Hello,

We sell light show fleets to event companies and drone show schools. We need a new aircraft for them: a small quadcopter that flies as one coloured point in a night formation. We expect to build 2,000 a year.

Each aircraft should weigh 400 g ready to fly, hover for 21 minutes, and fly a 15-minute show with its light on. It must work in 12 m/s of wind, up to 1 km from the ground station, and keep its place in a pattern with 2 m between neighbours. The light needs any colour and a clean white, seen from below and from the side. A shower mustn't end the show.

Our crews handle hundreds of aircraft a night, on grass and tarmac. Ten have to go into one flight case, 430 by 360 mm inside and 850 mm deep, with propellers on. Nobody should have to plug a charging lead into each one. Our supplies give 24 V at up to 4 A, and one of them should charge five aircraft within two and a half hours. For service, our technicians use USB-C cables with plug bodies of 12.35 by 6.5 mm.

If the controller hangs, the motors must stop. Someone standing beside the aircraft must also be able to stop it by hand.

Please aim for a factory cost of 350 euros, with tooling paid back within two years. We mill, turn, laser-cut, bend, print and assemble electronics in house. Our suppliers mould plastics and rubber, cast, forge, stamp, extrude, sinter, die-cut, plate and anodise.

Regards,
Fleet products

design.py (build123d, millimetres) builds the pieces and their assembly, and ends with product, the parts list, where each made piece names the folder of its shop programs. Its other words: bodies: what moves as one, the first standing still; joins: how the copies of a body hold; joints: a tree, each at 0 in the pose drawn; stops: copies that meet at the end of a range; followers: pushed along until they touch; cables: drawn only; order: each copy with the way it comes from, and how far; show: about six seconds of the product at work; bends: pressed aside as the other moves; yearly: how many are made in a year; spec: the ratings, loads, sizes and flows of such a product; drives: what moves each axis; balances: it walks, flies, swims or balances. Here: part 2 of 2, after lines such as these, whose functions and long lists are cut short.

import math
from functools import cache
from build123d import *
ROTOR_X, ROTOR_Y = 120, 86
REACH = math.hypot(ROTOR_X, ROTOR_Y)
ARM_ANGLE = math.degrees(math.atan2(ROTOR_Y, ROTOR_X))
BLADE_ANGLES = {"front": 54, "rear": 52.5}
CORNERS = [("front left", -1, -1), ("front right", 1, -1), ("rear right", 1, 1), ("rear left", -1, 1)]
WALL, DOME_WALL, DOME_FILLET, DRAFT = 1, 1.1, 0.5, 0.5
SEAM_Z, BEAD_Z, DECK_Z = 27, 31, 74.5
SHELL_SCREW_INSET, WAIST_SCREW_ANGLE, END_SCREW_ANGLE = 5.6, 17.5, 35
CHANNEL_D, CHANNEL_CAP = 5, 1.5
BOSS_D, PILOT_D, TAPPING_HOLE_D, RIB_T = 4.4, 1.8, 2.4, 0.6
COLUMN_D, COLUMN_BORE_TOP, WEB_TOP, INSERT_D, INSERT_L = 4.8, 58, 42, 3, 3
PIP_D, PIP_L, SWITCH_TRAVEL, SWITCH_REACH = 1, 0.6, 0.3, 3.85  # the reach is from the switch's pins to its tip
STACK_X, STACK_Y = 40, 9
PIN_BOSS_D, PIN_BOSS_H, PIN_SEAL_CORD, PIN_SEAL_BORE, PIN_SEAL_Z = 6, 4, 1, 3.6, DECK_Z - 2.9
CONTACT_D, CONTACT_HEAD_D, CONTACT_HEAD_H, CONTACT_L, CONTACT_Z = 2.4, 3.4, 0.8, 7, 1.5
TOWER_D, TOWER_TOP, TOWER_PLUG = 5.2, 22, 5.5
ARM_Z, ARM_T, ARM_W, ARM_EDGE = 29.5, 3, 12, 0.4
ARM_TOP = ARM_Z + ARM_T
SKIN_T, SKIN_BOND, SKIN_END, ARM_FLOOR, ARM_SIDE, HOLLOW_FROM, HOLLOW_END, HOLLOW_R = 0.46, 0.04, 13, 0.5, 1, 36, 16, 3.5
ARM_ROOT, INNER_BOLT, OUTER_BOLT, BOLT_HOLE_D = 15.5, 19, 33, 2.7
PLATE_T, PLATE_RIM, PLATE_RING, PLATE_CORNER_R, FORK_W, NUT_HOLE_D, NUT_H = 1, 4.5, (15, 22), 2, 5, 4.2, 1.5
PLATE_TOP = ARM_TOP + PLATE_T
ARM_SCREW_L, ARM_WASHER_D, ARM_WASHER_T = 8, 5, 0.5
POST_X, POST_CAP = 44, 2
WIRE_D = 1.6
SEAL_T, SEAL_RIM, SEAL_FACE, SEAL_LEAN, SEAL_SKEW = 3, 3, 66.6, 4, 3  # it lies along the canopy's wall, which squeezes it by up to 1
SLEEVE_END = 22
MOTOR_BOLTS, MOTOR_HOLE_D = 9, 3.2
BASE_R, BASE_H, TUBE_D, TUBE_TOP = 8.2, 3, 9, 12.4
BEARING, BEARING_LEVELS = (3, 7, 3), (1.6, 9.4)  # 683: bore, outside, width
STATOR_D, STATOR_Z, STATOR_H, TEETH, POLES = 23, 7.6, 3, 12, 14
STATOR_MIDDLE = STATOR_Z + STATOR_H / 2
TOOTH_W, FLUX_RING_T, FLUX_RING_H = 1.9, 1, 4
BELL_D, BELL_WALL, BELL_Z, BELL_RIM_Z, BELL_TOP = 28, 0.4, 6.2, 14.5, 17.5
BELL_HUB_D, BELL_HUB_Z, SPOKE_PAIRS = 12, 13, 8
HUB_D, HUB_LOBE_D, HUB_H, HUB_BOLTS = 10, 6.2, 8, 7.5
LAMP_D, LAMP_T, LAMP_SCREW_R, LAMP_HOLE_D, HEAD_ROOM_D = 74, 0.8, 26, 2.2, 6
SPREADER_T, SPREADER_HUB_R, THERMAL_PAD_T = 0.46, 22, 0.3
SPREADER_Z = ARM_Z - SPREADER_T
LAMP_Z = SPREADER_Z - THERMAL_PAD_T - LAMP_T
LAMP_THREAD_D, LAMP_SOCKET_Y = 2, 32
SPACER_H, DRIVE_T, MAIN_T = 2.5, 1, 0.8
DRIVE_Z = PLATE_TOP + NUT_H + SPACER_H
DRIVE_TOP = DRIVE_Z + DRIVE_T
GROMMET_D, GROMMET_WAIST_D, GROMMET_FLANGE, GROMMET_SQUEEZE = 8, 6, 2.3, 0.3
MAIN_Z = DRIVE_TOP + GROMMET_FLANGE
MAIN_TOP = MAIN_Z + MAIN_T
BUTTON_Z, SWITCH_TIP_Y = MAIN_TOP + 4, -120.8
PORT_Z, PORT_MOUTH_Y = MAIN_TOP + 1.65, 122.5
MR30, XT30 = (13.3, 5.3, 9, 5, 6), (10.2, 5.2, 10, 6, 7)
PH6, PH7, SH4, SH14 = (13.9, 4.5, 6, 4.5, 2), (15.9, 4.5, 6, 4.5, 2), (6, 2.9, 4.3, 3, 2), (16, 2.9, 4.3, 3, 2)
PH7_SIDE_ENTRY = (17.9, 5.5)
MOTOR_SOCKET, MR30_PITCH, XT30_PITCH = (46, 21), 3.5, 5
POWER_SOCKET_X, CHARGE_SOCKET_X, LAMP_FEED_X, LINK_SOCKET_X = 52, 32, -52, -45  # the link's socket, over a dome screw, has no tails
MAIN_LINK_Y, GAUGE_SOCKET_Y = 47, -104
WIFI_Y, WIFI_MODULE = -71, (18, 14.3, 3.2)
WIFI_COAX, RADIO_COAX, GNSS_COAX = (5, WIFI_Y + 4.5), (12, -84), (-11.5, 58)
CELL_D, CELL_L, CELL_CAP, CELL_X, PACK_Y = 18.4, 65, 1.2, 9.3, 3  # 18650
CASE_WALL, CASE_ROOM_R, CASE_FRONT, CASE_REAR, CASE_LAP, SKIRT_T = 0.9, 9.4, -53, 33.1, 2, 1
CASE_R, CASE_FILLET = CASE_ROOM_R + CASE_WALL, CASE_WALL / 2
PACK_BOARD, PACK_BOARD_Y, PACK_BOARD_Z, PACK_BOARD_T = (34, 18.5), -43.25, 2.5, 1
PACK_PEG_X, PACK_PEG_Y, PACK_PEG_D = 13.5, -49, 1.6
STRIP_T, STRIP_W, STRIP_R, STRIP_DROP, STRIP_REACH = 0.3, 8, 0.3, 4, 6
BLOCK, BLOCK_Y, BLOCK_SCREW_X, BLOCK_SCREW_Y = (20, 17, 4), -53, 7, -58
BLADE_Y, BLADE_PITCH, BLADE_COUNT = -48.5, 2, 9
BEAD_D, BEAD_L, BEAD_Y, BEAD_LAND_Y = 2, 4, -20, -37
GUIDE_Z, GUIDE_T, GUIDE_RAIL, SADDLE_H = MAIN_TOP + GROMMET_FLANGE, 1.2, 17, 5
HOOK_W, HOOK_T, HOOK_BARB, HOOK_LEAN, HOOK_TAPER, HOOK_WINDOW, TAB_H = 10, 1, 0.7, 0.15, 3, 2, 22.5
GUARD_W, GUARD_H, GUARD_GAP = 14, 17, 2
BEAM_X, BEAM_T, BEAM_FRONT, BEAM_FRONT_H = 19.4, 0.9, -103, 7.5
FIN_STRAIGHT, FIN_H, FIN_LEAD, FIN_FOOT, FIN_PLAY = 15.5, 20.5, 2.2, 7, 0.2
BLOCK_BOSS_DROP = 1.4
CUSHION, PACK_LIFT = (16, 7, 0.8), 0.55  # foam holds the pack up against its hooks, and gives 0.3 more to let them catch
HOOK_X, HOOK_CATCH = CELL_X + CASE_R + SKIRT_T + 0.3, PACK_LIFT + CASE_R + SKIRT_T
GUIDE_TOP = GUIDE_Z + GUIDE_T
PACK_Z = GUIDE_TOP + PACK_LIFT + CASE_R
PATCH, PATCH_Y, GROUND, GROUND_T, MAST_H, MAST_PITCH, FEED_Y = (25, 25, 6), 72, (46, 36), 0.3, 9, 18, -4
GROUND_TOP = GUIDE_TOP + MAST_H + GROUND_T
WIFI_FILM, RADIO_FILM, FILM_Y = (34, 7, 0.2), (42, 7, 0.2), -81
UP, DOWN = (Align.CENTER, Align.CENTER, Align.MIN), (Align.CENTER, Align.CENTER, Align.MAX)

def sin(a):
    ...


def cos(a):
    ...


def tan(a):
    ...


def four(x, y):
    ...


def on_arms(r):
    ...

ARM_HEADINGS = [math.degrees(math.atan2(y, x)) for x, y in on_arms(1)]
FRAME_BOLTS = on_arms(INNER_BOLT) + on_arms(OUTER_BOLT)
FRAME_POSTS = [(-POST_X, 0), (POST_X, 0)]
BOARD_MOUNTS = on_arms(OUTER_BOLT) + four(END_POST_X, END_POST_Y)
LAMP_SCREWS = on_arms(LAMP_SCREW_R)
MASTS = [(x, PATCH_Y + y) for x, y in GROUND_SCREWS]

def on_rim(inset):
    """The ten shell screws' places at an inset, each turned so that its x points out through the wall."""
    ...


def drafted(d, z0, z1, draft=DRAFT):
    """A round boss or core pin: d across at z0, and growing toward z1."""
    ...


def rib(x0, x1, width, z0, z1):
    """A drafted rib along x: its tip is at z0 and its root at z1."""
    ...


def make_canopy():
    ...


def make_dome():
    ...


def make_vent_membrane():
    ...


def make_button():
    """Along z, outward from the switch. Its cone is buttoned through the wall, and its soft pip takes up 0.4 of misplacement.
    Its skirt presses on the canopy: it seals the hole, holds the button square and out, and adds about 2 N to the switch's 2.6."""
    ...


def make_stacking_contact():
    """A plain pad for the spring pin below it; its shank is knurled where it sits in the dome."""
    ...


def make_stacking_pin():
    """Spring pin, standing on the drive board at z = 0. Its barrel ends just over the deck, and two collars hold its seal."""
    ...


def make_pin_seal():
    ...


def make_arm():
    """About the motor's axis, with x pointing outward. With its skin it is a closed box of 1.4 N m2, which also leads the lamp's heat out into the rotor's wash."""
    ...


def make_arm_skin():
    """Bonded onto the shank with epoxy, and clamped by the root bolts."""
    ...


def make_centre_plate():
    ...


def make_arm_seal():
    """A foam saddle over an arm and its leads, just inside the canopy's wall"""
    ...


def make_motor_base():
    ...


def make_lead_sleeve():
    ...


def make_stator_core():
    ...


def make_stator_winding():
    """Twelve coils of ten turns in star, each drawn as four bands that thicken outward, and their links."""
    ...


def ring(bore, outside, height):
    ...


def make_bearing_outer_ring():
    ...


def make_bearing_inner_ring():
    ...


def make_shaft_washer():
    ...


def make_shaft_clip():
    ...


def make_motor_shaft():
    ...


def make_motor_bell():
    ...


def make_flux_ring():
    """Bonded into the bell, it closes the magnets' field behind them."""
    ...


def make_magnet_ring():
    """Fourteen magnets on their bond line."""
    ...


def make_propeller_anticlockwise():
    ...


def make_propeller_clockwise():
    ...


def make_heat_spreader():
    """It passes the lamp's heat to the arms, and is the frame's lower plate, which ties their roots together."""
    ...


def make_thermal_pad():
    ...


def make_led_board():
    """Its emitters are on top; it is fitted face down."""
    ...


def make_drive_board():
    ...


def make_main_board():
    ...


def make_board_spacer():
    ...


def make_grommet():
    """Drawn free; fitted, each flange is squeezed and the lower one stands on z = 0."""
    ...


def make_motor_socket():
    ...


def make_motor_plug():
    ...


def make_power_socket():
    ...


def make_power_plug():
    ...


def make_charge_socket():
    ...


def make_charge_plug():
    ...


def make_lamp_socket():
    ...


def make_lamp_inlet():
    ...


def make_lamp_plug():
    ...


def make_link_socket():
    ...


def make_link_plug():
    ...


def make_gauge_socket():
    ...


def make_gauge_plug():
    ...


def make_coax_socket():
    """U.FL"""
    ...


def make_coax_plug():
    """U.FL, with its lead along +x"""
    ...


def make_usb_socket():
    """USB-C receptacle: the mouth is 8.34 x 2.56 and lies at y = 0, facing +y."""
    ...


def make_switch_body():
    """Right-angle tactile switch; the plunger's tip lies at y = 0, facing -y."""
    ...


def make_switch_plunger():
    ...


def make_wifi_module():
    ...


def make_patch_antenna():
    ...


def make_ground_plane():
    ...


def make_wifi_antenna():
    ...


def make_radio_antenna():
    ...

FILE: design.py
# Battery pack

def case_half(wall, way, height=None):
    """Half of the room round the cells, grown by wall; way is 1 for the upper half and -1 for the lower."""
    r, front, rear = CASE_ROOM_R + wall, CASE_FRONT - wall, CASE_REAR + wall
    with BuildPart() as half:
        with BuildSketch(Plane.XZ.offset(-rear - 1)):
            SlotCenterToCenter(2 * CELL_X, 2 * r)
        extrude(amount=rear - front + 2)
        with BuildSketch(Plane.YZ):
            high = height or r + 1
            Polygon((front, 0), (rear, 0), (rear - high * tan(1), way * high), (front + high * tan(1), way * high), align=None)
        extrude(amount=CELL_X + r + 1, both=True, mode=Mode.INTERSECT)
        ends = half.faces().sort_by(Axis.Y)
        fillet([edge for edge in ends[0].edges() + ends[-1].edges() if abs(edge.center().Z) > 1], CASE_FILLET + wall)
    return half.part


def case_rim(grown, z0, z1):
    with BuildPart() as rim:
        with Locations((0, (CASE_FRONT + CASE_REAR) / 2, z0)):
            Box(2 * (CELL_X + CASE_ROOM_R + grown), CASE_REAR - CASE_FRONT + 2 * grown, z1 - z0, align=UP)
        fillet(rim.edges().filter_by(Axis.Z), CASE_WALL)
    return rim.part


def case_fittings(way):
    """The posts that clamp the pack board, and the rib that the cells' front ends stand against."""
    face = PACK_BOARD_Z + (PACK_BOARD_T if way > 0 else 0)
    with BuildPart() as fittings:
        with Locations((-PACK_PEG_X, PACK_PEG_Y), (PACK_PEG_X, PACK_PEG_Y)):
            add(drafted(PACK_PEG_D + 1.2, face, way * CASE_R))
        with Locations((0, -CELL_L / 2 - 0.75)):
            add(rib(-CELL_X - CASE_R, CELL_X + CASE_R, SKIRT_T, way * (STRIP_DROP + 1.5), way * CASE_R))
    return fittings.part


def case_room(way):
    room, fittings = case_half(0, way), case_fittings(way)
    with BuildPart() as part:
        add(room)
        add(fittings, mode=Mode.SUBTRACT)
        fillet([edge for edge in part.edges(Select.NEW) if abs(edge.center().Z) > STRIP_DROP], CASE_FILLET)
    return part.part


def block_notch():
    with BuildPart() as notch:
        with BuildSketch(Plane.XY.offset(BLOCK[2] + 0.2 - CASE_R)):
            with Locations((0, BLOCK_Y)):
                Rectangle(BLOCK[0] + 0.4, BLOCK[1] + 0.4)
        extrude(amount=-BLOCK[2] - 1, taper=-3)
    return notch.part


def case_pegs():
    with BuildPart() as pegs:
        with Locations((-PACK_PEG_X, PACK_PEG_Y), (PACK_PEG_X, PACK_PEG_Y)):
            add(drafted(PACK_PEG_D + 1.2, PACK_BOARD_Z, 0))
            with Locations((0, 0, PACK_BOARD_Z)):
                Cylinder(PACK_PEG_D / 2, PACK_BOARD_T - 0.1, align=UP)
    return pegs.part


def make_case_bottom():
    outside, room, notch, pegs = case_half(CASE_WALL, -1), case_room(-1), block_notch(), case_pegs()
    with BuildPart() as case:
        add(outside)
        add(room, mode=Mode.SUBTRACT)
        add(notch, mode=Mode.SUBTRACT)
        add(pegs)
    return case.part


def make_case_top():
    """Its skirt laps over the bottom half, and is the ledge that the guide's hooks catch."""
    outside, room = case_half(CASE_WALL, 1), case_room(1)
    skirt, lap = case_rim(CASE_WALL + 0.1 + SKIRT_T, -CASE_LAP, SKIRT_T), case_rim(CASE_WALL + 0.1, -CASE_LAP, 0)
    with BuildPart() as case:
        add(outside)
        add(skirt)
        add(room, mode=Mode.SUBTRACT)
        add(lap, mode=Mode.SUBTRACT)
    return case.part


def make_pack_board():
    with BuildPart() as board:
        with BuildSketch():
            with Locations((0, PACK_BOARD_Y)):
                RectangleRounded(*PACK_BOARD, 1)
        extrude(amount=PACK_BOARD_T)
        with Locations((-PACK_PEG_X, PACK_PEG_Y), (PACK_PEG_X, PACK_PEG_Y)):
            Hole(PACK_PEG_D / 2 + 0.1)
    return board.part


def make_link_strip():
    with BuildPart() as strip:
        with BuildSketch():
            RectangleRounded(2 * CELL_X + STRIP_W, STRIP_W, 1.5)
        extrude(amount=STRIP_T)
    return strip.part


def make_terminal_strip():
    """Its upright leg is welded to a cell's end at y = 0; its flat leg is soldered onto the pack board."""
    top = PACK_BOARD_Z + PACK_BOARD_T
    with BuildPart() as strip:
        with BuildSketch(Plane.YZ) as section:
            Polygon((0, -STRIP_DROP), (0, top + STRIP_T), (-STRIP_REACH, top + STRIP_T), (-STRIP_REACH, top), (-STRIP_T, top), (-STRIP_T, -STRIP_DROP), align=None)
            fillet(section.vertices().sort_by_distance((0, top + STRIP_T, 0))[0], STRIP_R + STRIP_T)
            fillet(section.vertices().sort_by_distance((-STRIP_T, top, 0))[0], STRIP_R)
        extrude(amount=STRIP_W / 2, both=True)
    return strip.part


def connector_blades():
    with BuildPart() as blades:
        with Locations((0, BLADE_Y, BLOCK[2])):
            with GridLocations(BLADE_PITCH, 0, BLADE_COUNT, 1):
                Box(0.5, 4.5, 6, align=UP)
    return blades.part


def make_contact_block():
    blades = connector_blades()
    with BuildPart() as block:
        with Locations((0, BLOCK_Y)):
            Box(*BLOCK, align=UP)
        add(blades)
        with Locations((-BLOCK_SCREW_X, BLOCK_SCREW_Y), (BLOCK_SCREW_X, BLOCK_SCREW_Y)):
            Hole(TAPPING_HOLE_D / 2)
            Cylinder(BOSS_D / 2 + 0.15, BLOCK[2] - 1, align=UP, mode=Mode.SUBTRACT)
    return block.part


def make_pack_socket():
    blades = connector_blades()
    with BuildPart() as part:
        with Locations((0, BLADE_Y, BLOCK[2] + 0.2)):
            Box(BLADE_COUNT * BLADE_PITCH + 1, 6.5, CASE_R + PACK_BOARD_Z - BLOCK[2] - 0.2, align=UP)
        add(blades, mode=Mode.SUBTRACT)
    return part.part


def make_cell_thermistor():
    with BuildPart() as bead:
        Cylinder(BEAD_D / 2, BEAD_L)
        fillet(bead.edges().filter_by(GeomType.CIRCLE), 0.7)
    return bead.part


def make_pack_cushion():
    with BuildPart() as cushion:
        Box(*CUSHION, align=UP)
    return cushion.part


GUARD_X = HOOK_X + HOOK_T + 0.15 + GUARD_GAP + BEAM_T / 2
PACK_ENDS = [PACK_Y + end + math.copysign(CASE_WALL + 0.1 + SKIRT_T + FIN_PLAY, end) for end in (CASE_FRONT, CASE_REAR)]
BEAM_ROOT = BEAM_T + 2 * FIN_H * tan(DRAFT)


def guide_floor():
    bolt_x, bolt_y = on_arms(OUTER_BOLT)[2]
    front, rear, edge = PACK_Y + BLOCK_Y - BLOCK[1] / 2, MASTS[2][1], BEAM_X + BEAM_ROOT / 2 + 0.2
    with BuildSketch() as floor:
        with Locations((0, front)):
            Rectangle(2 * edge, rear - front, align=(Align.CENTER, Align.MIN))
        Polygon(*[(sx * x, sx * sy * y) for sx in (1, -1) for x, y, sy in ((edge, bolt_y - 3, -1), (GUARD_X + 1, GUARD_W / 2 + 1, -1), (GUARD_X + 1, GUARD_W / 2 + 1, 1), (edge, bolt_y - 3, 1))], align=None)
        with GridLocations(0, 2 * bolt_y, 1, 2):
            SlotCenterToCenter(2 * bolt_x, GROMMET_D)
        for y0, y1 in ((front + BLOCK[1], -bolt_y - GROMMET_D / 2), (GROMMET_D / 2 - bolt_y, bolt_y - GROMMET_D / 2), (bolt_y + GROMMET_D / 2, rear + 5)):
            with Locations((0, y0)):
                RectangleRounded(2 * GUIDE_RAIL, y1 - y0, 3, align=(Align.CENTER, Align.MIN), mode=Mode.SUBTRACT)
        with Locations((0, PACK_Y + BLADE_Y - 1.5)):
            RectangleRounded(BLOCK[0] - 2, 5, 2, mode=Mode.SUBTRACT)
        with Locations(*MASTS):
            Circle(BOSS_D / 2 + 0.3)
        with Locations((-BEAM_X, BEAM_FRONT - 0.3), (BEAM_X, BEAM_FRONT - 0.3)):
            Rectangle(2 * (edge - BEAM_X), front - BEAM_FRONT + 1, align=(Align.CENTER, Align.MIN))
    return floor.sketch


def guide_beam():
    """One side of the guide. Its fins flare and meet the pack's skirt before the blades do; the wrong way round, the pack stands on the blades, out of the hooks' reach."""
    def fin(end, way, beyond):
        return [(end + way * u, z) for u, z in ((-0.1, SADDLE_H), (0, FIN_STRAIGHT), (FIN_LEAD, FIN_H), (FIN_LEAD + 1, FIN_H), (FIN_FOOT, beyond))]

    with BuildPart() as beam:
        with BuildSketch(Plane.YZ):
            for way, end, far, high, last in ((-1, PACK_ENDS[0], BEAM_FRONT, BEAM_FRONT_H, BEAM_FRONT_H), (1, PACK_ENDS[1], MASTS[2][1], SADDLE_H, SADDLE_H / 3)):
                corners = [(way * GUARD_W / 2, 0), (way * GUARD_W / 2, SADDLE_H), *fin(end, way, high), (far - way * 0.1, last), (far, 0)]
                Polygon(*corners[::-way], align=None)
        extrude(amount=2 * BEAM_X)
        with Locations(Pos(BEAM_X, 0) * Rot(0, 0, 90)):
            add(rib(BEAM_FRONT - 1, PATCH_Y + MAST_PITCH, BEAM_T, FIN_H, 0), mode=Mode.INTERSECT)
        with Locations(Pos(GUARD_X, 0) * Rot(0, 0, 90)):  # the guard stops a hook at 1.1 of the 0.7 that frees the pack
            add(rib(-(GUARD_W + BEAM_T) / 2, (GUARD_W + BEAM_T) / 2, BEAM_T, GUARD_H, 0))
        with GridLocations(0, GUARD_W, 1, 2):
            add(rib(HOOK_X + 0.3, GUARD_X, BEAM_T, GUARD_H, 0))
            add(rib(BEAM_X, HOOK_X + 1, BEAM_T + 2 * (GUARD_H - SADDLE_H) * tan(DRAFT), SADDLE_H, 0))
    return beam.part


def hook_windows():
    """The steel that forms the hooks' barbs comes up through these."""
    with BuildPart() as windows:
        with BuildSketch(Plane.XZ):
            with Locations((HOOK_X + HOOK_LEAN, 0)):
                Rectangle(HOOK_WINDOW + HOOK_LEAN, GUIDE_T, align=Align.MAX)
        extrude(amount=HOOK_W / 2 + 0.5, both=True)
        mirror(about=Plane.YZ)
    return windows.part


def make_battery_guide():
    """z = 0 is the top of its floor."""
    bolt_y, catch, seat_r = on_arms(OUTER_BOLT)[2][1], HOOK_CATCH, CASE_R + 0.35
    floor, windows, beam = guide_floor(), hook_windows(), guide_beam()
    with BuildPart() as saddle:
        add(rib(-BEAM_X, BEAM_X, GUIDE_T, SADDLE_H, 0))
        with BuildSketch(Plane.XZ):
            with Locations((0, seat_r)):
                SlotOverall(2 * (CELL_X + CASE_R + 0.1), 2 * seat_r)
        extrude(amount=GUIDE_T, both=True, mode=Mode.SUBTRACT)
    with BuildPart() as hook:  # its tab stands over the pack's round shoulder, where a fingertip gets behind it
        with BuildSketch(Plane.XZ):
            Polygon((HOOK_X + HOOK_LEAN, 0), (HOOK_X + HOOK_T + 0.3, 0), (HOOK_X + HOOK_T + 0.1, TAB_H), (HOOK_X + 0.2, TAB_H), (HOOK_X, catch + 3),
                    (HOOK_X - 0.2 - HOOK_BARB, catch + 0.6), (HOOK_X - 0.2 - HOOK_BARB, catch), (HOOK_X, catch), align=None)
        extrude(amount=HOOK_W, both=True)
        with BuildSketch(Plane.YZ):
            Trapezoid(HOOK_W, TAB_H, 90 - HOOK_TAPER, align=(Align.CENTER, Align.MIN))
            fillet(vertices().group_by(Axis.Y)[-1], 2)
        extrude(amount=2 * HOOK_X, mode=Mode.INTERSECT)
    with BuildPart() as guide:
        extrude(floor, amount=-GUIDE_T)
        add(windows, mode=Mode.SUBTRACT)
        with GridLocations(0, 2 * bolt_y, 1, 2):
            add(saddle.part)
        with PolarLocations(0, 2):
            add(hook.part)
        add(beam)
        mirror(beam, about=Plane.YZ)
        with Locations(*on_arms(OUTER_BOLT)):
            add(drafted(BOSS_D, DRIVE_TOP - GUIDE_TOP, -GUIDE_T))
            Hole(BOLT_HOLE_D / 2)
        with Locations(*[(x, PACK_Y + BLOCK_SCREW_Y) for x in (-BLOCK_SCREW_X, BLOCK_SCREW_X)]):
            add(drafted(BOSS_D, BLOCK[2] - 1, 0))
            add(drafted(BOSS_D, -GUIDE_T - BLOCK_BOSS_DROP, -GUIDE_T))
            Hole(PILOT_D / 2)
        with Locations(*MASTS):
            add(drafted(BOSS_D, MAST_H, 0))
            add(drafted(PILOT_D - 0.15, -GUIDE_T, MAST_H), mode=Mode.SUBTRACT)
    return guide.part


# Standard parts

def socket_screw(d, length, head_d, head_h, key, edge):
    with BuildPart() as screw:
        Cylinder(head_d / 2, head_h, align=UP)
        chamfer(screw.edges().sort_by(Axis.Z)[-1], edge)
        Cylinder(d / 2, length, align=DOWN)
        chamfer(screw.edges().sort_by(Axis.Z)[0], d / 8)
        with BuildSketch(Plane.XY.offset(head_h)):
            RegularPolygon(key / 2, 6, major_radius=False)
        extrude(amount=-0.55 * head_h, mode=Mode.SUBTRACT)
    return screw.part


def pan_screw(d, length, head_d, head_h, point):
    with BuildPart() as screw:
        Cylinder(head_d / 2, head_h, align=UP)
        fillet(screw.edges().sort_by(Axis.Z)[-1], head_h / 2)
        Cylinder(d / 2, length, align=DOWN)
        chamfer(screw.edges().sort_by(Axis.Z)[0], point)
        with Locations((0, 0, head_h)), PolarLocations(0, 2, angular_range=180):
            Box(d, 0.5, head_h / 2, align=DOWN, mode=Mode.SUBTRACT)
    return screw.part


def make_motor_screw():
    return socket_screw(3, 8, 5.5, 3, 2.5, 0.25)


def make_propeller_screw():
    return socket_screw(3, 12, 5.5, 3, 2.5, 0.25)


def make_arm_screw():
    plain = socket_screw(2.5, ARM_SCREW_L, 4.7, 1.4, 1.5, 1.1)
    with BuildPart() as screw:
        Cylinder(ARM_WASHER_D / 2, ARM_WASHER_T, align=UP)
        with Locations((0, 0, ARM_WASHER_T)):
            add(plain)
    return screw.part


def make_dome_screw():
    return socket_screw(2.5, 6, 4.7, 1.4, 1.5, 1.1)


def make_stack_screw():
    return socket_screw(2.5, 20, 4.7, 1.4, 1.5, 1.1)


def make_lamp_screw():
    return pan_screw(2, 4, 4, 1.6, 0.25)


def make_shell_screw():
    return pan_screw(2, 5, 4, 1.6, 0.25)


def make_tapping_screw():
    return pan_screw(2.2, 6.5, 4.2, 1.8, 0.9)


def make_shell_insert():
    with BuildPart() as insert:
        Cylinder(INSERT_D / 2, INSERT_L, align=DOWN)
        Hole(1)
    return insert.part


def make_lock_nut():
    with BuildPart() as nut:
        with BuildSketch():
            RegularPolygon(2.5, 6, major_radius=False)
        extrude(amount=2)
        Cylinder(2.3, 2.75, align=UP)
        Hole(1.25)
    return nut.part


def make_press_nut():
    with BuildPart() as nut:
        Cylinder(3.15, NUT_H, align=UP)
        Cylinder(NUT_HOLE_D / 2, 0.9, align=DOWN)
        Hole(1.25)
    return nut.part


def make_cell_insulator():
    return ring(11, CELL_D - 1, 0.3)


def make_cell():
    with BuildPart() as cell:
        Cylinder(CELL_D / 2, CELL_L - CELL_CAP, align=UP)
        chamfer(cell.edges().filter_by(GeomType.CIRCLE), 0.4)
        Cylinder(3.3, CELL_L, align=UP)
    return cell.part


# Places

FLIP, ALONG_Y = Rot(180, 0, 0), Rot(0, 0, 90)
ROTOR_AXES = four(ROTOR_X, ROTOR_Y)
MOTORS = [Location((x, y, ARM_TOP), (0, 0, a)) for (x, y), a in zip(ROTOR_AXES, ARM_HEADINGS)]
ROTORS = [Location((x, y, ARM_TOP), (0, 0, 90 + sx * sy * (90 - BLADE_ANGLES[name.split()[0]]))) for (x, y), (name, sx, sy) in zip(ROTOR_AXES, CORNERS)]
SEALS = [Rot(0, 0, a) * Pos(SEAL_FACE, 0, ARM_Z) * Rot(0, -SEAL_LEAN, -sx * sy * SEAL_SKEW) for a, (_, sx, sy) in zip(ARM_HEADINGS, CORNERS)]
PACK = Pos(0, PACK_Y, PACK_Z)
CELLS = [PACK * Pos(side * CELL_X, side * CELL_L / 2, 0) * Rot(side * 90, 0, 0) for side in (1, -1)]
MOTOR_SOCKETS = [Pos(x, y, DRIVE_TOP) * ALONG_Y for x, y in four(*MOTOR_SOCKET)]
CHARGE_SOCKETS = [Pos(side * CHARGE_SOCKET_X, 0, DRIVE_TOP) * ALONG_Y for side in (-1, 1)]
POWER_SOCKET = Pos(POWER_SOCKET_X, 0, DRIVE_TOP) * ALONG_Y
LAMP_SOCKET, LAMP_INLET = Pos(LAMP_FEED_X, 0, DRIVE_TOP) * ALONG_Y, Pos(0, LAMP_SOCKET_Y - PH7[2] / 2, LAMP_Z - PH7_SIDE_ENTRY[1] / 2) * Rot(-90, 0, 0)
LINK_SOCKETS = [Pos(LINK_SOCKET_X, 0, DRIVE_TOP) * ALONG_Y, Pos(0, MAIN_LINK_Y, MAIN_TOP)]
GAUGE_SOCKET = Pos(0, GAUGE_SOCKET_Y, MAIN_TOP)
FILMS = [Pos(side * (BEAM_X - BEAM_ROOT / 2), FILM_Y, GUIDE_TOP) * Rot(0, 0, -side * 90) * Rot(90 - DRAFT, 0, 0) * Pos(0, BEAM_FRONT_H / 2) for side in (-1, 1)]
BEAD_DROP = math.sqrt(((CELL_D + BEAD_D) / 2) ** 2 - CELL_X ** 2)
COAX_SOCKETS = [Pos(*WIFI_COAX, MAIN_TOP + 0.8), Pos(*RADIO_COAX, MAIN_TOP) * Rot(0, 0, -90), Pos(*GNSS_COAX, MAIN_TOP) * ALONG_Y]

if __name__ == "__main__":
    arm, arm_seal, base, sleeve = make_arm(), make_arm_seal(), make_motor_base(), make_lead_sleeve()
    core, winding, outer_ring, inner_ring = make_stator_core(), make_stator_winding(), make_bearing_outer_ring(), make_bearing_inner_ring()
    bell, flux_ring, magnets, shaft, washer, clip = make_motor_bell(), make_flux_ring(), make_magnet_ring(), make_motor_shaft(), make_shaft_washer(), make_shaft_clip()
    clockwise, anticlockwise = make_propeller_clockwise(), make_propeller_anticlockwise()
    contact, pin, spacer, grommet, cell, terminal_strip = make_stacking_contact(), make_stacking_pin(), make_board_spacer(), make_grommet(), make_cell(), make_terminal_strip()
    motor_screw, propeller_screw, arm_screw, stack_screw, dome_screw = make_motor_screw(), make_propeller_screw(), make_arm_screw(), make_stack_screw(), make_dome_screw()
    lamp_screw, shell_screw, tapping_screw = make_lamp_screw(), make_shell_screw(), make_tapping_screw()
    insert, lock_nut, press_nut, skin, pin_seal = make_shell_insert(), make_lock_nut(), make_press_nut(), make_arm_skin(), make_pin_seal()
    motor_socket, motor_plug, charge_socket, charge_plug = make_motor_socket(), make_motor_plug(), make_charge_socket(), make_charge_plug()
    lamp_plug, link_socket, link_plug = make_lamp_plug(), make_link_socket(), make_link_plug()
    coax_socket, coax_plug, insulator, cushion = make_coax_socket(), make_coax_plug(), make_cell_insulator(), make_pack_cushion()
    assembly = Compound(children=[
        Location((0, 0, 0)) * make_dome(),  # Dome-1
        Location((0, 0, 0)) * make_canopy(),  # Canopy-1
        *[place * Pos(0, 0, SEAM_Z - CHANNEL_CAP) * FLIP * shell_screw for place in on_rim(SHELL_SCREW_INSET)],  # Shell screw
        *[place * Pos(0, 0, SEAM_Z) * FLIP * insert for place in on_rim(SHELL_SCREW_INSET)],  # Shell insert
        Location((0, 0, 0)) * make_vent_membrane(),  # Vent membrane-1
        Location((0, SWITCH_TIP_Y, BUTTON_Z), (90, 0, 0)) * make_button(),  # Button-1
        *[Pos(x, y, CONTACT_Z) * contact for x, y in four(STACK_X, STACK_Y)],  # Stacking contact
        *[Pos(x, y, DRIVE_TOP) * pin for x, y in four(STACK_X, STACK_Y)],  # Stacking pin
        *[Pos(x, y, PIN_SEAL_Z) * pin_seal for x, y in four(STACK_X, STACK_Y)],  # Pin seal
        *[place * Pos(0, 0, -ARM_T) * arm for place in MOTORS],  # Arm
        *[place * Pos(0, 0, -SKIN_T) * skin for place in MOTORS],  # Arm skin
        *[place * Pos(-SEAL_T, 0) * ALONG_Y * Rot(90, 0, 0) * arm_seal for place in SEALS],  # Arm seal
        Location((0, 0, ARM_TOP)) * make_centre_plate(),  # Centre plate-1
        *[Pos(x, y, PLATE_TOP) * press_nut for x, y in FRAME_BOLTS + FRAME_POSTS],  # Press nut
        *[Pos(x, y, SPREADER_Z) * FLIP * arm_screw for x, y in on_arms(INNER_BOLT)],  # Arm screw
        *[Pos(x, y, SPREADER_Z) * FLIP * stack_screw for x, y in on_arms(OUTER_BOLT)],  # Stack screw
        *[Pos(x, y, ARM_TOP - POST_CAP) * FLIP * dome_screw for x, y in FRAME_POSTS],  # Dome screw
        *[place * base for place in MOTORS],  # Motor base
        *[place * sleeve for place in MOTORS],  # Lead sleeve
        *[place * core for place in MOTORS],  # Stator core
        *[place * winding for place in MOTORS],  # Stator winding
        *[place * Pos(0, 0, z) * outer_ring for place in MOTORS for z in BEARING_LEVELS],  # Bearing outer ring
        *[place * Pos(0, 0, z) * inner_ring for place in ROTORS for z in BEARING_LEVELS],  # Bearing inner ring
        *[place * bell for place in ROTORS],  # Motor bell
        *[place * Pos(0, 0, STATOR_MIDDLE - FLUX_RING_H / 2) * flux_ring for place in ROTORS],  # Flux ring
        *[place * magnets for place in ROTORS],  # Magnet ring
        *[place * shaft for place in ROTORS],  # Motor shaft
        *[place * Pos(0, 0, TUBE_TOP) * washer for place in ROTORS],  # Shaft washer
        *[place * Pos(0, 0, BEARING_LEVELS[0] - 0.5) * clip for place in ROTORS],  # Shaft clip
        *[place * Pos(x, y, -ARM_T) * FLIP * motor_screw for place in MOTORS for x, y in four(MOTOR_BOLTS / 2, MOTOR_BOLTS / 2)],  # Motor screw
        *[place * Pos(0, 0, BELL_TOP) * clockwise for place in ROTORS[0::2]],  # Propeller clockwise
        *[place * Pos(0, 0, BELL_TOP) * anticlockwise for place in ROTORS[1::2]],  # Propeller anticlockwise
        *[place * Pos(side * HUB_BOLTS / 2, 0, BELL_TOP + HUB_H) * propeller_screw for place in ROTORS for side in (-1, 1)],  # Propeller screw
        Location((0, 0, SPREADER_Z)) * make_heat_spreader(),  # Heat spreader-1
        Location((0, 0, SPREADER_Z - THERMAL_PAD_T)) * make_thermal_pad(),  # Thermal pad-1
        Location((0, 0, LAMP_Z + LAMP_T), (0, 180, 0)) * make_led_board(),  # LED board-1
        *[Pos(x, y, LAMP_Z) * FLIP * lamp_screw for x, y in LAMP_SCREWS],  # Lamp screw
        *[Pos(x, y, DRIVE_Z - SPACER_H) * spacer for x, y in on_arms(OUTER_BOLT)],  # Board spacer
        Location((0, 0, DRIVE_Z)) * make_drive_board(),  # Drive board-1
        Location((0, 0, MAIN_Z)) * make_main_board(),  # Main board-1
        *[Pos(x, y, DRIVE_TOP) * grommet for x, y in BOARD_MOUNTS],  # Grommet
        *[place * motor_socket for place in MOTOR_SOCKETS],  # Motor socket
        *[place * motor_plug for place in MOTOR_SOCKETS],  # Motor plug
        POWER_SOCKET * make_power_socket(),  # Power socket-1
        POWER_SOCKET * make_power_plug(),  # Power plug-1
        *[place * charge_socket for place in CHARGE_SOCKETS],  # Charge socket
        *[place * charge_plug for place in CHARGE_SOCKETS],  # Charge plug

        LAMP_SOCKET * make_lamp_socket(),  # Lamp socket-1
        LAMP_INLET * make_lamp_inlet(),  # Lamp inlet-1
        *[place * lamp_plug for place in (LAMP_SOCKET, LAMP_INLET)],  # Lamp plug
        *[place * link_socket for place in LINK_SOCKETS],  # Link socket
        *[place * link_plug for place in LINK_SOCKETS],  # Link plug
        GAUGE_SOCKET * make_gauge_socket(),  # Gauge socket-1
        GAUGE_SOCKET * make_gauge_plug(),  # Gauge plug-1
        *[place * coax_socket for place in COAX_SOCKETS],  # Coax socket
        *[place * coax_plug for place in COAX_SOCKETS],  # Coax plug
        Location((0, PORT_MOUTH_Y, MAIN_TOP)) * make_usb_socket(),  # USB socket-1
        Location((0, SWITCH_TIP_Y, MAIN_TOP)) * make_switch_body(),  # Switch body-1
        Location((0, SWITCH_TIP_Y, MAIN_TOP)) * make_switch_plunger(),  # Switch plunger-1
        Location((0, WIFI_Y, MAIN_TOP)) * make_wifi_module(),  # WiFi module-1
        Location((0, PATCH_Y, GROUND_TOP)) * make_patch_antenna(),  # Patch antenna-1
        Location((0, PATCH_Y, GROUND_TOP - GROUND_T)) * make_ground_plane(),  # Ground plane-1
        FILMS[0] * make_wifi_antenna(),  # WiFi antenna-1
        FILMS[1] * make_radio_antenna(),  # Radio antenna-1
        *[Pos(x, y, GROUND_TOP) * tapping_screw for x, y in MASTS],  # Antenna screw
        Location((0, 0, GUIDE_TOP)) * make_battery_guide(),  # Battery guide-1
        *[Pos(x, y, GUIDE_TOP) * lock_nut for x, y in on_arms(OUTER_BOLT)],  # Lock nut
        *[Pos(0, y, GUIDE_TOP) * cushion for _, y in on_arms(OUTER_BOLT)[1:3]],  # Pack cushion
        Location((0, PACK_Y, GUIDE_TOP)) * make_contact_block(),  # Contact block-1
        *[Pos(x, PACK_Y + BLOCK_SCREW_Y, GUIDE_TOP + BLOCK[2]) * tapping_screw for x in (-BLOCK_SCREW_X, BLOCK_SCREW_X)],  # Block screw
        PACK * make_case_bottom(),  # Case bottom-1
        PACK * make_case_top(),  # Case top-1
        *[place * cell for place in CELLS],  # Cell
        *[place * Pos(0, 0, CELL_L - CELL_CAP) * insulator for place in CELLS],  # Cell insulator
        PACK * Pos(0, BEAD_Y, -BEAD_DROP) * Rot(90, 0, 0) * make_cell_thermistor(),  # Cell thermistor-1
        PACK * Pos(0, CELL_L / 2, 0) * Rot(-90, 0, 0) * make_link_strip(),  # Link strip-1
        *[PACK * Pos(side * CELL_X, -CELL_L / 2, 0) * terminal_strip for side in (1, -1)],  # Terminal strip
        PACK * Pos(0, 0, PACK_BOARD_Z) * make_pack_board(),  # Pack board-1
        Location((0, PACK_Y, GUIDE_TOP + PACK_LIFT)) * make_pack_socket(),  # Pack socket-1
    ])


# Leads

def lead(d, finish, *way):
    return {"d": d, "finish": finish, "through": [["frame", [round(v, 2) for v in at], [round(v, 3) for v in heading]] for at, heading in way]}


def plug_top(board_top, connector):
    return board_top + connector[2] + connector[4]


RISE, FALL = (0, 0, 1), (0, 0, -1)


def motor_lead(sx, sy, k):
    """From the winding, through the sleeve and along the arm, up inside the shell and down into its plug."""
    def at(r, z):
        return sx * (r * cos(ARM_ANGLE) - k * WIRE_D * sin(ARM_ANGLE)), sy * (r * sin(ARM_ANGLE) + k * WIRE_D * cos(ARM_ANGLE)), z

    inward, lying, top = (-sx * cos(ARM_ANGLE), -sy * sin(ARM_ANGLE), 0), ARM_TOP + WIRE_D / 2, plug_top(DRIVE_TOP, MR30)
    riser, bend = SEAL_FACE - SEAL_T - 3.5 * WIRE_D, 3.5 * WIRE_D
    foot, end = Vector(at(riser, top)), Vector(sx * MOTOR_SOCKET[0], sy * (MOTOR_SOCKET[1] - k * MR30_PITCH), top)
    span = end - foot
    over = foot + span / 2 + Vector(0, 0, span.length / 2)
    return lead(WIRE_D, "black rubber", (at(REACH - BASE_R - 0.5, lying + 0.3), inward), (at(REACH - SLEEVE_END, lying + 0.3), inward), (at(REACH - SLEEVE_END - 6, lying), inward),
                (at(SEAL_FACE - SEAL_T, lying), inward), (at(riser, lying + bend), RISE), (foot, RISE), (over, span.normalized()), (end, FALL))


def pack_lead(side, finish):
    """The red one goes to the XT30's square end, which is its plus."""
    start, top, y = PACK_Y + BLOCK_Y - BLOCK[1] / 2, plug_top(DRIVE_TOP, XT30), -side * XT30_PITCH / 2
    return lead(2.4, finish, ((-side * 2.5, start, GUIDE_TOP + 2), (0, -1, 0)), ((11, start - 13 - 2.5 * side, GUIDE_TOP + 9), (1, 0, 0.4)), ((27 + 1.5 * side, start + 4, top + 3), (0.2, 1, 0.1)),
                ((31 + 1.5 * side, -14, top + 8), (0.1, 1, 0.1)), ((POWER_SOCKET_X - 10, y, top + 10), (1, 0, 0)), ((POWER_SOCKET_X, y, top), FALL))


def charge_colour(sx, sy):
    return "red rubber" if sx * sy > 0 else "black rubber"


def contact_lead(sx, sy):
    """Three 28 AWG leads, drawn as one bundle. Each has its own contact in the plug, so that three share the stack's whole 4 A if one side must carry it; their heat is to be tested."""
    top, y = plug_top(DRIVE_TOP, PH6), sy * STACK_Y
    return lead(1.5, charge_colour(sx, sy), ((sx * STACK_X, y, CONTACT_Z + CONTACT_L), RISE), ((sx * STACK_X, y, TOWER_TOP), RISE), ((sx * 49, y, TOWER_TOP + 8), (sx, 0, 0.2)),
                ((sx * 58, y, DRIVE_Z), RISE), ((sx * 50, y + sy, top + 3), (-sx, 0, 0.4)), ((sx * 39, 4 * sy, top + 7), (-sx, -0.3 * sy, 0)), ((sx * CHARGE_SOCKET_X, 3 * sy, top), FALL))


COAX_Z, FILM_X, FILM_Z = MAIN_TOP + 1.65, BEAM_X - BEAM_ROOT / 2 - 0.8, GUIDE_TOP + BEAM_FRONT_H / 2
LEADS = [
    *[motor_lead(sx, sy, k) for _, sx, sy in CORNERS for k in (-1, 0, 1)],
    pack_lead(1, "red rubber"), pack_lead(-1, "black rubber"),
    *[contact_lead(sx, sy) for _, sx, sy in CORNERS],
    # Link, 14 cores: drive board to main board
    lead(3, "grey rubber", ((LINK_SOCKET_X, 0, plug_top(DRIVE_TOP, SH14)), RISE), ((LINK_SOCKET_X, 0, 55), RISE), ((-34, 5, 66), (0.6, 1, 0)), ((-30, 38, 63), (0.2, 1, -0.1)),
         ((-17, MAIN_LINK_Y + 1.5, 61), (1, 0, 0)), ((0, MAIN_LINK_Y, plug_top(MAIN_TOP, SH14)), FALL)),
    # Lamp, 7 cores: drive board to LED board
    lead(2.8, "white rubber", ((LAMP_FEED_X, 0, plug_top(DRIVE_TOP, PH7)), RISE), ((-49, 11, 58), (0.4, 1, 0.1)), ((-35, 26, 58), (0.6, 1, -0.3)), ((-27, 46, 40), (0.3, 0.6, -1)),
         ((-11, 51, 26), (1, -0.2, -0.3)), ((0, LAMP_SOCKET_Y + PH7[2] / 2 + PH7[4], LAMP_Z - PH7_SIDE_ENTRY[1] / 2), (0, -1, 0))),
    # Pack gauge, two signals, the cells' thermistor and a screen: contact block to main board. The screen ends short of the block, so that it carries no motor current
    lead(1.6, "grey rubber", ((-7, PACK_Y + BLOCK_Y - BLOCK[1] / 2, GUIDE_TOP + 2), (0, -1, 0)), ((-6, -80, 52), (0.1, -1, 0.2)), ((0, GAUGE_SOCKET_Y + 7, 55), (0, -1, 0)),
         ((0, GAUGE_SOCKET_Y, plug_top(MAIN_TOP, SH4)), FALL)),
    # The thermistor's two leads, inside the pack
    *[lead(0.5, "black rubber", ((side * 0.3, PACK_Y + BEAD_Y - BEAD_L / 2, PACK_Z - BEAD_DROP), (0, -1, 0)), ((side * 0.3, PACK_Y - CELL_L / 2, PACK_Z - BEAD_DROP), (0, -1, 0)),
           ((side, PACK_Y + BEAD_LAND_Y, PACK_Z + PACK_BOARD_Z), RISE)) for side in (-1, 1)],
    # Middle tap, inside the pack, by which the board watches and balances the cells
    lead(1, "white rubber", ((0, PACK_Y + CELL_L / 2, PACK_Z + 3.6), (0, -1, 0)), ((0, PACK_Y + 20, PACK_Z + 4.6), (0, -1, 0)), ((0, PACK_Y - CELL_L / 2 - 1, PACK_Z + 4.6), (0, -1, 0)),
         ((0, PACK_Y - CELL_L / 2 - 4.5, PACK_Z + PACK_BOARD_Z + PACK_BOARD_T + 0.2), (0, -1, -0.5))),
    # Antenna leads
    lead(1.1, "black rubber", ((WIFI_COAX[0] + 4, WIFI_COAX[1], COAX_Z + 0.8), (1, 0, 0)), ((14, -73, 46), (0, -1, 0.2)), ((4, -80, 47.5), (-1, 0, 0)), ((-10, -77, 48), (-1, 0, 0)),
         ((-FILM_X, FILM_Y - 5, FILM_Z), (0, -1, 0))),
    lead(1.1, "black rubber", ((RADIO_COAX[0], RADIO_COAX[1] - 4, COAX_Z), (0, -1, 0)), ((9, -96, 46), (0, -1, 0.4)), ((13.5, -101, 48), (1, 0, 0.1)), ((FILM_X, FILM_Y - 14, FILM_Z), (0, 1, 0))),
    lead(1.1, "black rubber", ((GNSS_COAX[0], GNSS_COAX[1] + 4, COAX_Z), (0, 1, 0)), ((-12, 75, 46), (0, 1, 0.2)), ((-6, 81, 47.5), (1, 0, 0)), ((0, 75, 48), (0, -1, 0)),
         ((0, PATCH_Y + FEED_Y, GROUND_TOP - 2), RISE), ((0, PATCH_Y + FEED_Y, GROUND_TOP), RISE)),
]


# Product

def copies(name, first, last=None):
    return [f"{name}-{k}" for k in range(first, (last or first) + 1)]


def put(names, way=RISE, travel=30):
    return {"put": names, "from": list(way), "travel": travel}


def group(name, first, *steps):
    return {"group": name, "steps": [{"put": first}, *steps]}


def tapped(spots, z0, z1):
    return [{"male": False, "d": 3, "pitch": 0.5, "from": [x, y, z0], "to": [x, y, z1]} for x, y in spots]


def stator_parts(k):
    return [f"{name}-{k}" for name in ("Motor base", "Lead sleeve", "Stator core", "Stator winding")] + copies("Bearing outer ring", 2 * k - 1, 2 * k)


def rotor_parts(k):
    return [f"{name}-{k}" for name in ("Motor bell", "Flux ring", "Magnet ring", "Motor shaft", "Shaft washer", "Shaft clip")] + copies("Bearing inner ring", 2 * k - 1, 2 * k)


def made(folder, material, finish):
    return {"folder": folder, "material": material, "finish": finish}


def bought(name, finish, material, grams, **more):
    return {"bought": name, "finish": finish, "material": material, "grams": grams, **more}


MOTOR = "brushless outrunner motor 2303, 2300 rpm/V, 12N14P, N42SH magnets, 7.4 V, 9 A peak"
STACKING_PIN = "spring contact pin 2 x 39.5, 4 mm stroke, 0.5 N, 5 A, with solder tail and O-ring"
SWITCH = "tactile switch PTS645, right angle, 2.6 N, 12 V 50 mA, with return dome"
PROPELLERS = ["Propeller clockwise-1", "Propeller anticlockwise-1", "Propeller clockwise-2", "Propeller anticlockwise-2"]
NAMES = [name for name, _, _ in CORNERS]
DRIVE_SOCKETS = copies("Motor socket", 1, 4) + copies("Charge socket", 1, 2) + copies("Stacking pin", 1, 4) + ["Power socket-1", "Lamp socket-1", "Link socket-1"]
MAIN_PARTS = ["Link socket-2", "Gauge socket-1", "Coax socket-2", "Coax socket-3", "USB socket-1", "WiFi module-1"]
PLUGGED = (("Motor", 4), ("Charge", 2), ("Power", 1), ("Lamp", 1), ("Link", 2), ("Gauge", 1), ("Coax", 3))


def spin(turns, *more):
    """Each rotor's angle after so many turns in its own sense; more adds turns rotor by rotor."""
    return {name: 360 * (turns + extra) * (1 if k % 2 else -1) for k, (name, extra) in enumerate(zip(NAMES, more or (0, 0, 0, 0)))}


product = {
    "name": "Light show quadcopter",
    "yearly": 2000,
    "pieces": {
        "Dome": made("dome", "PC", "clear"),
        "Canopy": made("canopy", "PC", "#0b56b3 translucent plastic"),
        "Button": made("button", "silicone", "black rubber"),
        "Stacking contact": made("stacking_contact", "phosphor bronze", "gold"),
        "Arm": made("arm", "aluminium 7075-T6", "black anodised"),
        "Arm skin": made("arm_skin", "aluminium 7075-T6", "black anodised"),
        "Arm seal": made("arm_seal", "foam", "#303030 foam"),
        "Centre plate": made("centre_plate", "aluminium 6061-T6", "aluminium"),
        "Propeller clockwise": made("propeller_clockwise", "PA6-GF30", "#55575a plastic"),
        "Propeller anticlockwise": made("propeller_anticlockwise", "PA6-GF30", "#55575a plastic"),
        "Heat spreader": made("heat_spreader", "aluminium 5052-H32", "aluminium"),
        "Thermal pad": made("thermal_pad", "silicone", "grey rubber"),  # filled with ceramic to carry heat, on glass cloth to bear the screws
        "LED board": made("led_board", "FR4", "white plastic"),
        "Drive board": made("drive_board", "FR4", "#202020 plastic"),
        "Main board": made("main_board", "FR4", "#202020 plastic"),
        "Ground plane": made("ground_plane", "aluminium 5052-H32", "aluminium"),
        "Battery guide": made("battery_guide", "PA6-GF30", "black plastic"),
        "Case bottom": made("case_bottom", "PC-ABS V0", "#26282b plastic"),
        "Case top": made("case_top", "PC-ABS V0", "#26282b plastic"),
        "Link strip": made("link_strip", "steel DC01", "nickel"),
        "Terminal strip": made("terminal_strip", "steel DC01", "nickel"),
        "Pack board": made("pack_board", "FR4", "green plastic"),
        "Motor base": bought(MOTOR, "black paint", "aluminium 7075-T6", 1.8, threads=tapped(four(MOTOR_BOLTS / 2, MOTOR_BOLTS / 2), 0, BASE_H)),
        "Lead sleeve": bought(MOTOR, "black rubber", "rubber", 0.1),
        "Stator core": bought(MOTOR, "#4a4f4a paint", "electrical steel M270-35A", 4.3),
        "Stator winding": bought(MOTOR, "copper", "copper", 2.6),
        "Bearing outer ring": bought(MOTOR, "steel", "bearing steel 100Cr6", 0.22),
        "Bearing inner ring": bought(MOTOR, "steel", "bearing steel 100Cr6", 0.11),
        "Motor bell": bought(MOTOR, "#1c1c1c paint", "aluminium 7075-T6", 2.4, threads=tapped([(-HUB_BOLTS / 2, 0), (HUB_BOLTS / 2, 0)], BELL_TOP, BELL_HUB_Z)),
        "Flux ring": bought(MOTOR, "blackened steel", "mild steel S235", 2.6),
        "Magnet ring": bought(MOTOR, "nickel", "neodymium magnet", 1.3),
        "Motor shaft": bought(MOTOR, "steel", "titanium grade 2", 0.6),
        "Shaft washer": bought(MOTOR, "brass", "brass C260", 0.04),
        "Shaft clip": bought(MOTOR, "blackened steel", "spring steel", 0.05),
        "Cell": {"bought": "CELL 18650", "finish": "#8d9298 plastic", "grams": 46},  # lithium-ion in a steel can, 3.6 V, 3 Ah, 36 A
        "Cell insulator": bought("self-adhesive insulating ring for 18650", "#4c6b5a card", "card", 0.05),
        "Pack cushion": bought("self-adhesive polyurethane foam pad 16 x 7 x 0.8", "#303030 foam", "foam", 0.03),
        "Contact block": bought("battery blade connector, 9 way, 2 mm pitch, 40 A, plug with leads", "black plastic", "PA6-GF30", 1.8),
        "Pack socket": bought("battery blade connector, 9 way, 2 mm pitch, 40 A, board socket", "black plastic", "PA6-GF30", 1.2),
        "Stacking pin": bought(STACKING_PIN, "nickel", "brass C360", 0.65),
        "Pin seal": bought(STACKING_PIN, "black rubber", "silicone", 0.01),
        "Cell thermistor": bought("NTC thermistor bead 10k B3950 with leads", "black plastic", "ceramic", 0.05),
        "Vent membrane": bought("self-adhesive water-repellent vent mesh, cut to 52 x 25", "black fabric", "fabric", 0.1),
        "Patch antenna": bought("active GNSS patch antenna, L1 and L2, 25 x 25 x 6, self-adhesive, with coaxial lead", "#d8c8a8 plastic", "ceramic", 11),
        "WiFi antenna": bought("self-adhesive film antenna 2.4 GHz with coaxial lead", "black plastic", "PET", 0.3),
        "Radio antenna": bought("self-adhesive film antenna 915 MHz with coaxial lead", "black plastic", "PET", 0.4),
        "WiFi module": bought("WiFi module ESP32-C3-WROOM-02U, 3.3 V", "nickel", "FR4", 1.3),
        "USB socket": bought("USB-C receptacle USB4105", "blackened steel", "stainless steel 304", 0.5),
        "Switch body": bought(SWITCH, "steel", "PA6-GF30", 0.4),
        "Switch plunger": bought(SWITCH, "black plastic", "PA6-GF30", 0.04),
        "Motor socket": bought("MR30 board socket, 3 way, 15 A", "yellow plastic", "PA6", 0.8),
        "Motor plug": bought("MR30 plug, 3 way, 15 A", "yellow plastic", "PA6", 0.8),
        "Power socket": bought("XT30 board socket, 40 A peak", "yellow plastic", "PA6", 0.8),
        "Power plug": bought("XT30 plug, 40 A peak", "yellow plastic", "PA6", 0.9),
        "Charge socket": bought("JST PH socket, 6 way, 2 A", "white plastic", "PA6", 0.4),
        "Charge plug": bought("JST PH plug, 6 way, 2 A", "white plastic", "PA6", 0.25),
        "Lamp socket": bought("JST PH socket, 7 way, 2 A", "white plastic", "PA6", 0.5),
        "Lamp inlet": bought("JST PH socket, side entry, surface mount, 7 way, 2 A", "white plastic", "PA6", 0.6),
        "Lamp plug": bought("JST PH plug, 7 way, 2 A", "white plastic", "PA6", 0.3),
        "Link socket": bought("JST SH socket, 14 way, 1 A", "white plastic", "PA6", 0.2),
        "Link plug": bought("JST SH plug, 14 way, 1 A", "white plastic", "PA6", 0.1),
        "Gauge socket": bought("JST SH socket, 4 way, 1 A", "white plastic", "PA6", 0.1),
        "Gauge plug": bought("JST SH plug, 4 way, 1 A", "white plastic", "PA6", 0.05),
        "Coax socket": bought("U.FL socket", "gold", "brass C260", 0.02),
        "Coax plug": bought("U.FL plug", "gold", "brass C260", 0.05),
        "Grommet": bought("silicone damping grommet 8 x 6, bore 4.4", "#3a6fb0 rubber", "silicone", 0.2),
        "Board spacer": bought("nylon spacer 2.7 x 6 x 2.5", "white plastic", "PA6", 0.06),
        "Motor screw": {"bought": "ISO4762 M3x8", "material": "titanium grade 2", "finish": "chrome", "grams": 0.5},
        "Propeller screw": {"bought": "ISO4762 M3x12", "material": "titanium grade 2", "finish": "chrome", "grams": 0.6},
        "Arm screw": bought("button head screw M2.5 x 8 with captive washer and locking patch", "zinc steel", "bolt steel 23MnB4", 0.45,
                            threads=[{"male": True, "d": 2.5, "pitch": 0.45, "from": [0, 0, 0], "to": [0, 0, ARM_WASHER_T - ARM_SCREW_L]}]),
        "Stack screw": {"bought": "ISO7380 M2.5x20"},
        "Dome screw": {"bought": "ISO7380 M2.5x6"},
        "Lamp screw": {"bought": "ISO7045 M2x4"},
        "Shell screw": {"bought": "ISO7045 M2x5"},
        "Shell insert": {"bought": "INSERT M2x3"},
        "Antenna screw": {"bought": "TAPPING 2.2x6.5"},
        "Block screw": {"bought": "TAPPING 2.2x6.5"},
        "Lock nut": {"bought": "ISO10511 M2.5"},
        "Press nut": {"bought": "CLINCH M2.5"},
    },
    "bodies": {
        "frame": ["Dome-1"],
        **{f"{name} rotor": rotor_parts(k + 1) + [PROPELLERS[k]] + copies("Propeller screw", 2 * k + 1, 2 * k + 2) for k, name in enumerate(NAMES)},
        "button": ["Button-1"],
        "plunger": ["Switch plunger-1"],
    },
    "joins": [
        *[[nut, "Centre plate-1", "press"] for nut in copies("Press nut", 1, 10)],
        *[[insert, "Canopy-1", "press"] for insert in copies("Shell insert", 1, 10)],
        *[[f"Arm skin-{k}", f"Arm-{k}", "glue"] for k in range(1, 5)],
        *[[f"Stacking contact-{k}", "Dome-1", "press"] for k in range(1, 5)],  # knurled; the pins below push them onto their heads
        *[[f"Arm seal-{k}", f"Arm-{k}", "glue"] for k in range(1, 5)],
        ["Vent membrane-1", "Canopy-1", "glue"], ["Cell thermistor-1", "Cell-1", "glue"],
        *[[name, "Battery guide-1", "glue"] for name in copies("Pack cushion", 1, 2) + ["WiFi antenna-1", "Radio antenna-1"]],
        ["Patch antenna-1", "Ground plane-1", "glue"],
        *[[f"Cell insulator-{k}", f"Cell-{k}", "glue"] for k in (1, 2)],
        *[[f"Cell-{k}", "Case bottom-1", "glue"] for k in (1, 2)],  # a bead of elastic adhesive keeps vibration off the welds
        *[[name, "Drive board-1", "solder"] for name in DRIVE_SOCKETS],
        *[[name, "Main board-1", "solder"] for name in MAIN_PARTS + ["Switch body-1"]],
        ["Coax socket-1", "WiFi module-1", "solder"], ["Lamp inlet-1", "LED board-1", "solder"],
        # Plugs hold by their contacts' springs and their detents, and come out by hand
        *[[f"{kind} plug-{k}", f"{kind} socket-{k}", "press"] for kind, count in PLUGGED for k in range(1, count + 1)], ["Lamp plug-2", "Lamp inlet-1", "press"],
        *[[name, "Main board-1", "snap"] for name in copies("Grommet", 1, 8)],
        *[[name, "Dome-1", "press"] for name in copies("Grommet", 5, 8)],  # stretched over the pegs
        *[[strip, f"Cell-{k}", "weld"] for k in (1, 2) for strip in ("Link strip-1", f"Terminal strip-{k}")],  # spot welds, both electrodes from outside
        *[[name, "Pack board-1", "solder"] for name in ("Terminal strip-1", "Terminal strip-2", "Pack socket-1")],
        ["Case top-1", "Case bottom-1", "weld"],  # ultrasonic; the rim is drawn as welded, without its energy director
        ["Case top-1", "Battery guide-1", "snap"],
    ],
    "joints": [
        *[{"name": name, "type": "hinge", "on": "frame", "moves": f"{name} rotor", "at": [x, y, ARM_TOP + STATOR_Z], "axis": [0, 0, 1]} for name, (x, y) in zip(NAMES, ROTOR_AXES)],
        # The button goes in a further 0.5, by which its pip is squashed before the switch clicks
        {"name": "button", "type": "slide", "on": "frame", "moves": "button", "at": [0, SWITCH_TIP_Y, BUTTON_Z], "axis": [0, 1, 0], "range": [0, SWITCH_TRAVEL]},
        {"name": "switch", "type": "slide", "on": "frame", "moves": "plunger", "at": [0, SWITCH_TIP_Y, BUTTON_Z], "axis": [0, 1, 0], "range": [0, SWITCH_TRAVEL]},
    ],
    "bends": [["Button-1", "Canopy-1"]],
    "followers": [{"joint": "switch", "between": ["Switch plunger-1", "Button-1"], "toward": -1}],
    "stops": [{"joint": "button", "at": 0, "between": ["Button-1", "Canopy-1"]}, {"joint": "switch", "at": SWITCH_TRAVEL, "between": ["Switch plunger-1", "Switch body-1"]}],
    # 4.15 mN m per ampere, held to 9 A. Each rotor hovers at 8,300 rpm, 1.2 N and 3.4 A, and gives 3.2 N at 13,500 rpm and 9 A on a full pack
    "drives": [{"joint": name, "by": [f"Stator core-{k + 1}", f"Magnet ring-{k + 1}"], "rated": 0.02, "peak": 0.035, "speed": 81000, "brake": False} for k, name in enumerate(NAMES)],
    "balances": True,
    # Rails
    #   PACK   6.0 to 8.4 V, 36 A peak: two cells in series; a 40 A fuse, protection switches and a balancer on the pack board; contact block, 16 AWG leads, XT30
    #   VSW    PACK behind the drive board's main switch, which feeds motors and lamp. It is shut only while the processor pulses a 0.1 s timer, and the button clears that timer directly
    #   KEEP   PACK behind a 1 A fuse, through the link lead to the main board
    #   +3V3   2 A step-down from KEEP, started by the button, the stack or USB and then held by the processor, which lets go at 6.8 V on the ground: off, the pack loses under 0.1 mA.
    #          In standby the satellite receiver and WiFi are off and the backup radio listens. A 250 mA regulator on VSW feeds the motor controllers
    #   LAMP   7.8 V, 1.9 A: a step-up converter on the LED board, which passes VSW on while that is higher
    #   CHARGE 24 V, 4 A from a supply under the stack: dome contacts to deck pins. Each aircraft has a 2 A charger of its own on the drive board,
    #          which precharges, works from 2 to 41 C at the cells, and ends at 8.3 V. Five charge at a time, in 2 h; more share the supply and take longer.
    #          A TVS at the charger's inlet takes the surge when an aircraft is set on a live stack
    # Loads
    #   Four motors, 9 A peak each: a sensorless 20 A bridge each on the drive board, with a gate driver, and a shunt by which its controller limits the current;
    #   MR30 plug, three 22 AWG leads along the arm. No brakes or encoders.
    #   Lamp, 2.7 A peak and 40% of that on average: four current sinks and their dimmer on the LED board; lamp lead with VSW behind a 4 A fuse, return, data and the board's thermistor.
    #   Its 5 W of heat leave by the arms (0.15 W/K) and the air in the shell (0.08 W/K): about 60 C on a 25 C night
    #   Pack gauge: on the pack board, with its shunt, its own 3.3 V regulator and clamped data lines, read over the gauge lead. Cell thermistor: over the gauge and link leads to the charger
    #   Gyro, barometer, compass, button and USB port with its TVS array: on the main board. Satellite, WiFi and backup radio antennas: on the battery guide, one coaxial lead each. No lead goes to the canopy
    "cables": LEADS,
    "order": [
        {"put": ["Dome-1"]},
        put(copies("Stacking contact", 1, 4), FALL, 12),  # each with its three leads soldered on and threaded up the tower; the solder is lead-free SAC305, as on the boards
        group("frame", ["Centre plate-1"],
              put(copies("Press nut", 1, 10)),
              *[group(f"arm {k}", [f"Arm-{k}"], put([f"Arm skin-{k}"])) for k in range(1, 5)],
              *[put([f"@arm {k}"], FALL) for k in range(1, 5)],
              put(["Heat spreader-1"], FALL),
              put(copies("Arm screw", 1, 4) + copies("Stack screw", 1, 4), FALL),
              put(["Thermal pad-1"], FALL),
              group("lamp", ["LED board-1"], put(["Lamp inlet-1"], FALL), put(["Lamp plug-2"], (0, 1, 0))),
              put(["@lamp"], FALL),
              put(copies("Lamp screw", 1, 4), FALL),
              *[put(stator_parts(k) + rotor_parts(k)) for k in range(1, 5)],
              put(copies("Motor screw", 1, 16), FALL),
              put(copies("Arm seal", 1, 4))),
        put(["@frame"], travel=60),
        put(copies("Dome screw", 1, 2), FALL, 45),
        put(copies("Board spacer", 1, 4)),
        group("drive", ["Drive board-1"], put(DRIVE_SOCKETS + copies("Pin seal", 1, 4), travel=45)),  # the pins stand in a jig while they are soldered
        put(["@drive"]),
        group("controller", ["Main board-1"], put(MAIN_PARTS), put(["Switch body-1", "Switch plunger-1"]), put(["Coax socket-1"]), put(copies("Grommet", 1, 8))),
        put(["@controller"]),
        group("guide", ["Battery guide-1"], put(["Contact block-1"] + copies("Pack cushion", 1, 2)), put(copies("Block screw", 1, 2)),
              put(["WiFi antenna-1"], (1, 0, 0), 10), put(["Radio antenna-1"], (-1, 0, 0), 10)),
        put(["@guide"]),
        put(copies("Lock nut", 1, 4)),
        put(copies("Motor plug", 1, 4) + copies("Charge plug", 1, 2) + copies("Link plug", 1, 2) + copies("Coax plug", 1, 3) + ["Power plug-1", "Lamp plug-1", "Gauge plug-1"]),
        group("satellite antenna", ["Ground plane-1"], put(["Patch antenna-1"])),
        put(["@satellite antenna"]),
        put(copies("Antenna screw", 1, 4)),
        group("pack", ["Case bottom-1"],
              group("cells", ["Cell-2"], put(["Cell insulator-2"], (0, 1, 0)), put(["Link strip-1"], (0, 1, 0)), put(["Cell-1"], (0, -1, 0)),
                    put(["Cell insulator-1"], (0, -1, 0)), put(["Cell thermistor-1"], FALL), put(copies("Terminal strip", 1, 2), (0, -1, 0)),
                    group("protection", ["Pack board-1"], put(["Pack socket-1"], FALL)), put(["@protection"], FALL)),
              put(["@cells"]), put(["Case top-1"])),
        put(["@pack"]),
        group("cover", ["Canopy-1"],
              put(copies("Shell insert", 1, 10), FALL),
              {"put": ["Vent membrane-1"], "path": [[0, 2, -6], [0, 10, 0], [0, 0, -60]]},
              put(["Button-1"], (0, -1, 0), 10)),
        put(["@cover"], travel=60),
        put(copies("Shell screw", 1, 10), FALL, 40),
        put(PROPELLERS),
        put(copies("Propeller screw", 1, 8)),
    ],
    "show": [
        {"move": {"button": SWITCH_TRAVEL}, "seconds": 0.3},
        {"move": {"button": 0}, "light": True, "seconds": 0.3},
        {"move": spin(1), "seconds": 1.2},
        {"move": spin(6), "seconds": 2, "steady": True},
        {"move": spin(10, 0, 0, 2, 2), "seconds": 1.6, "steady": True},
        {"move": spin(13), "seconds": 1},
    ],
    "spec": {
        "grams": 400, "volts": 7.2, "watts": 57, "run_hours": 0.35,
        "loads": [{"on": f"Motor base-{k + 1}", "newtons": 3.2, "way": [0, 0, 1], "at": [x, y, ARM_TOP + BELL_TOP]} for k, (x, y) in enumerate(ROTOR_AXES)],
    },
}
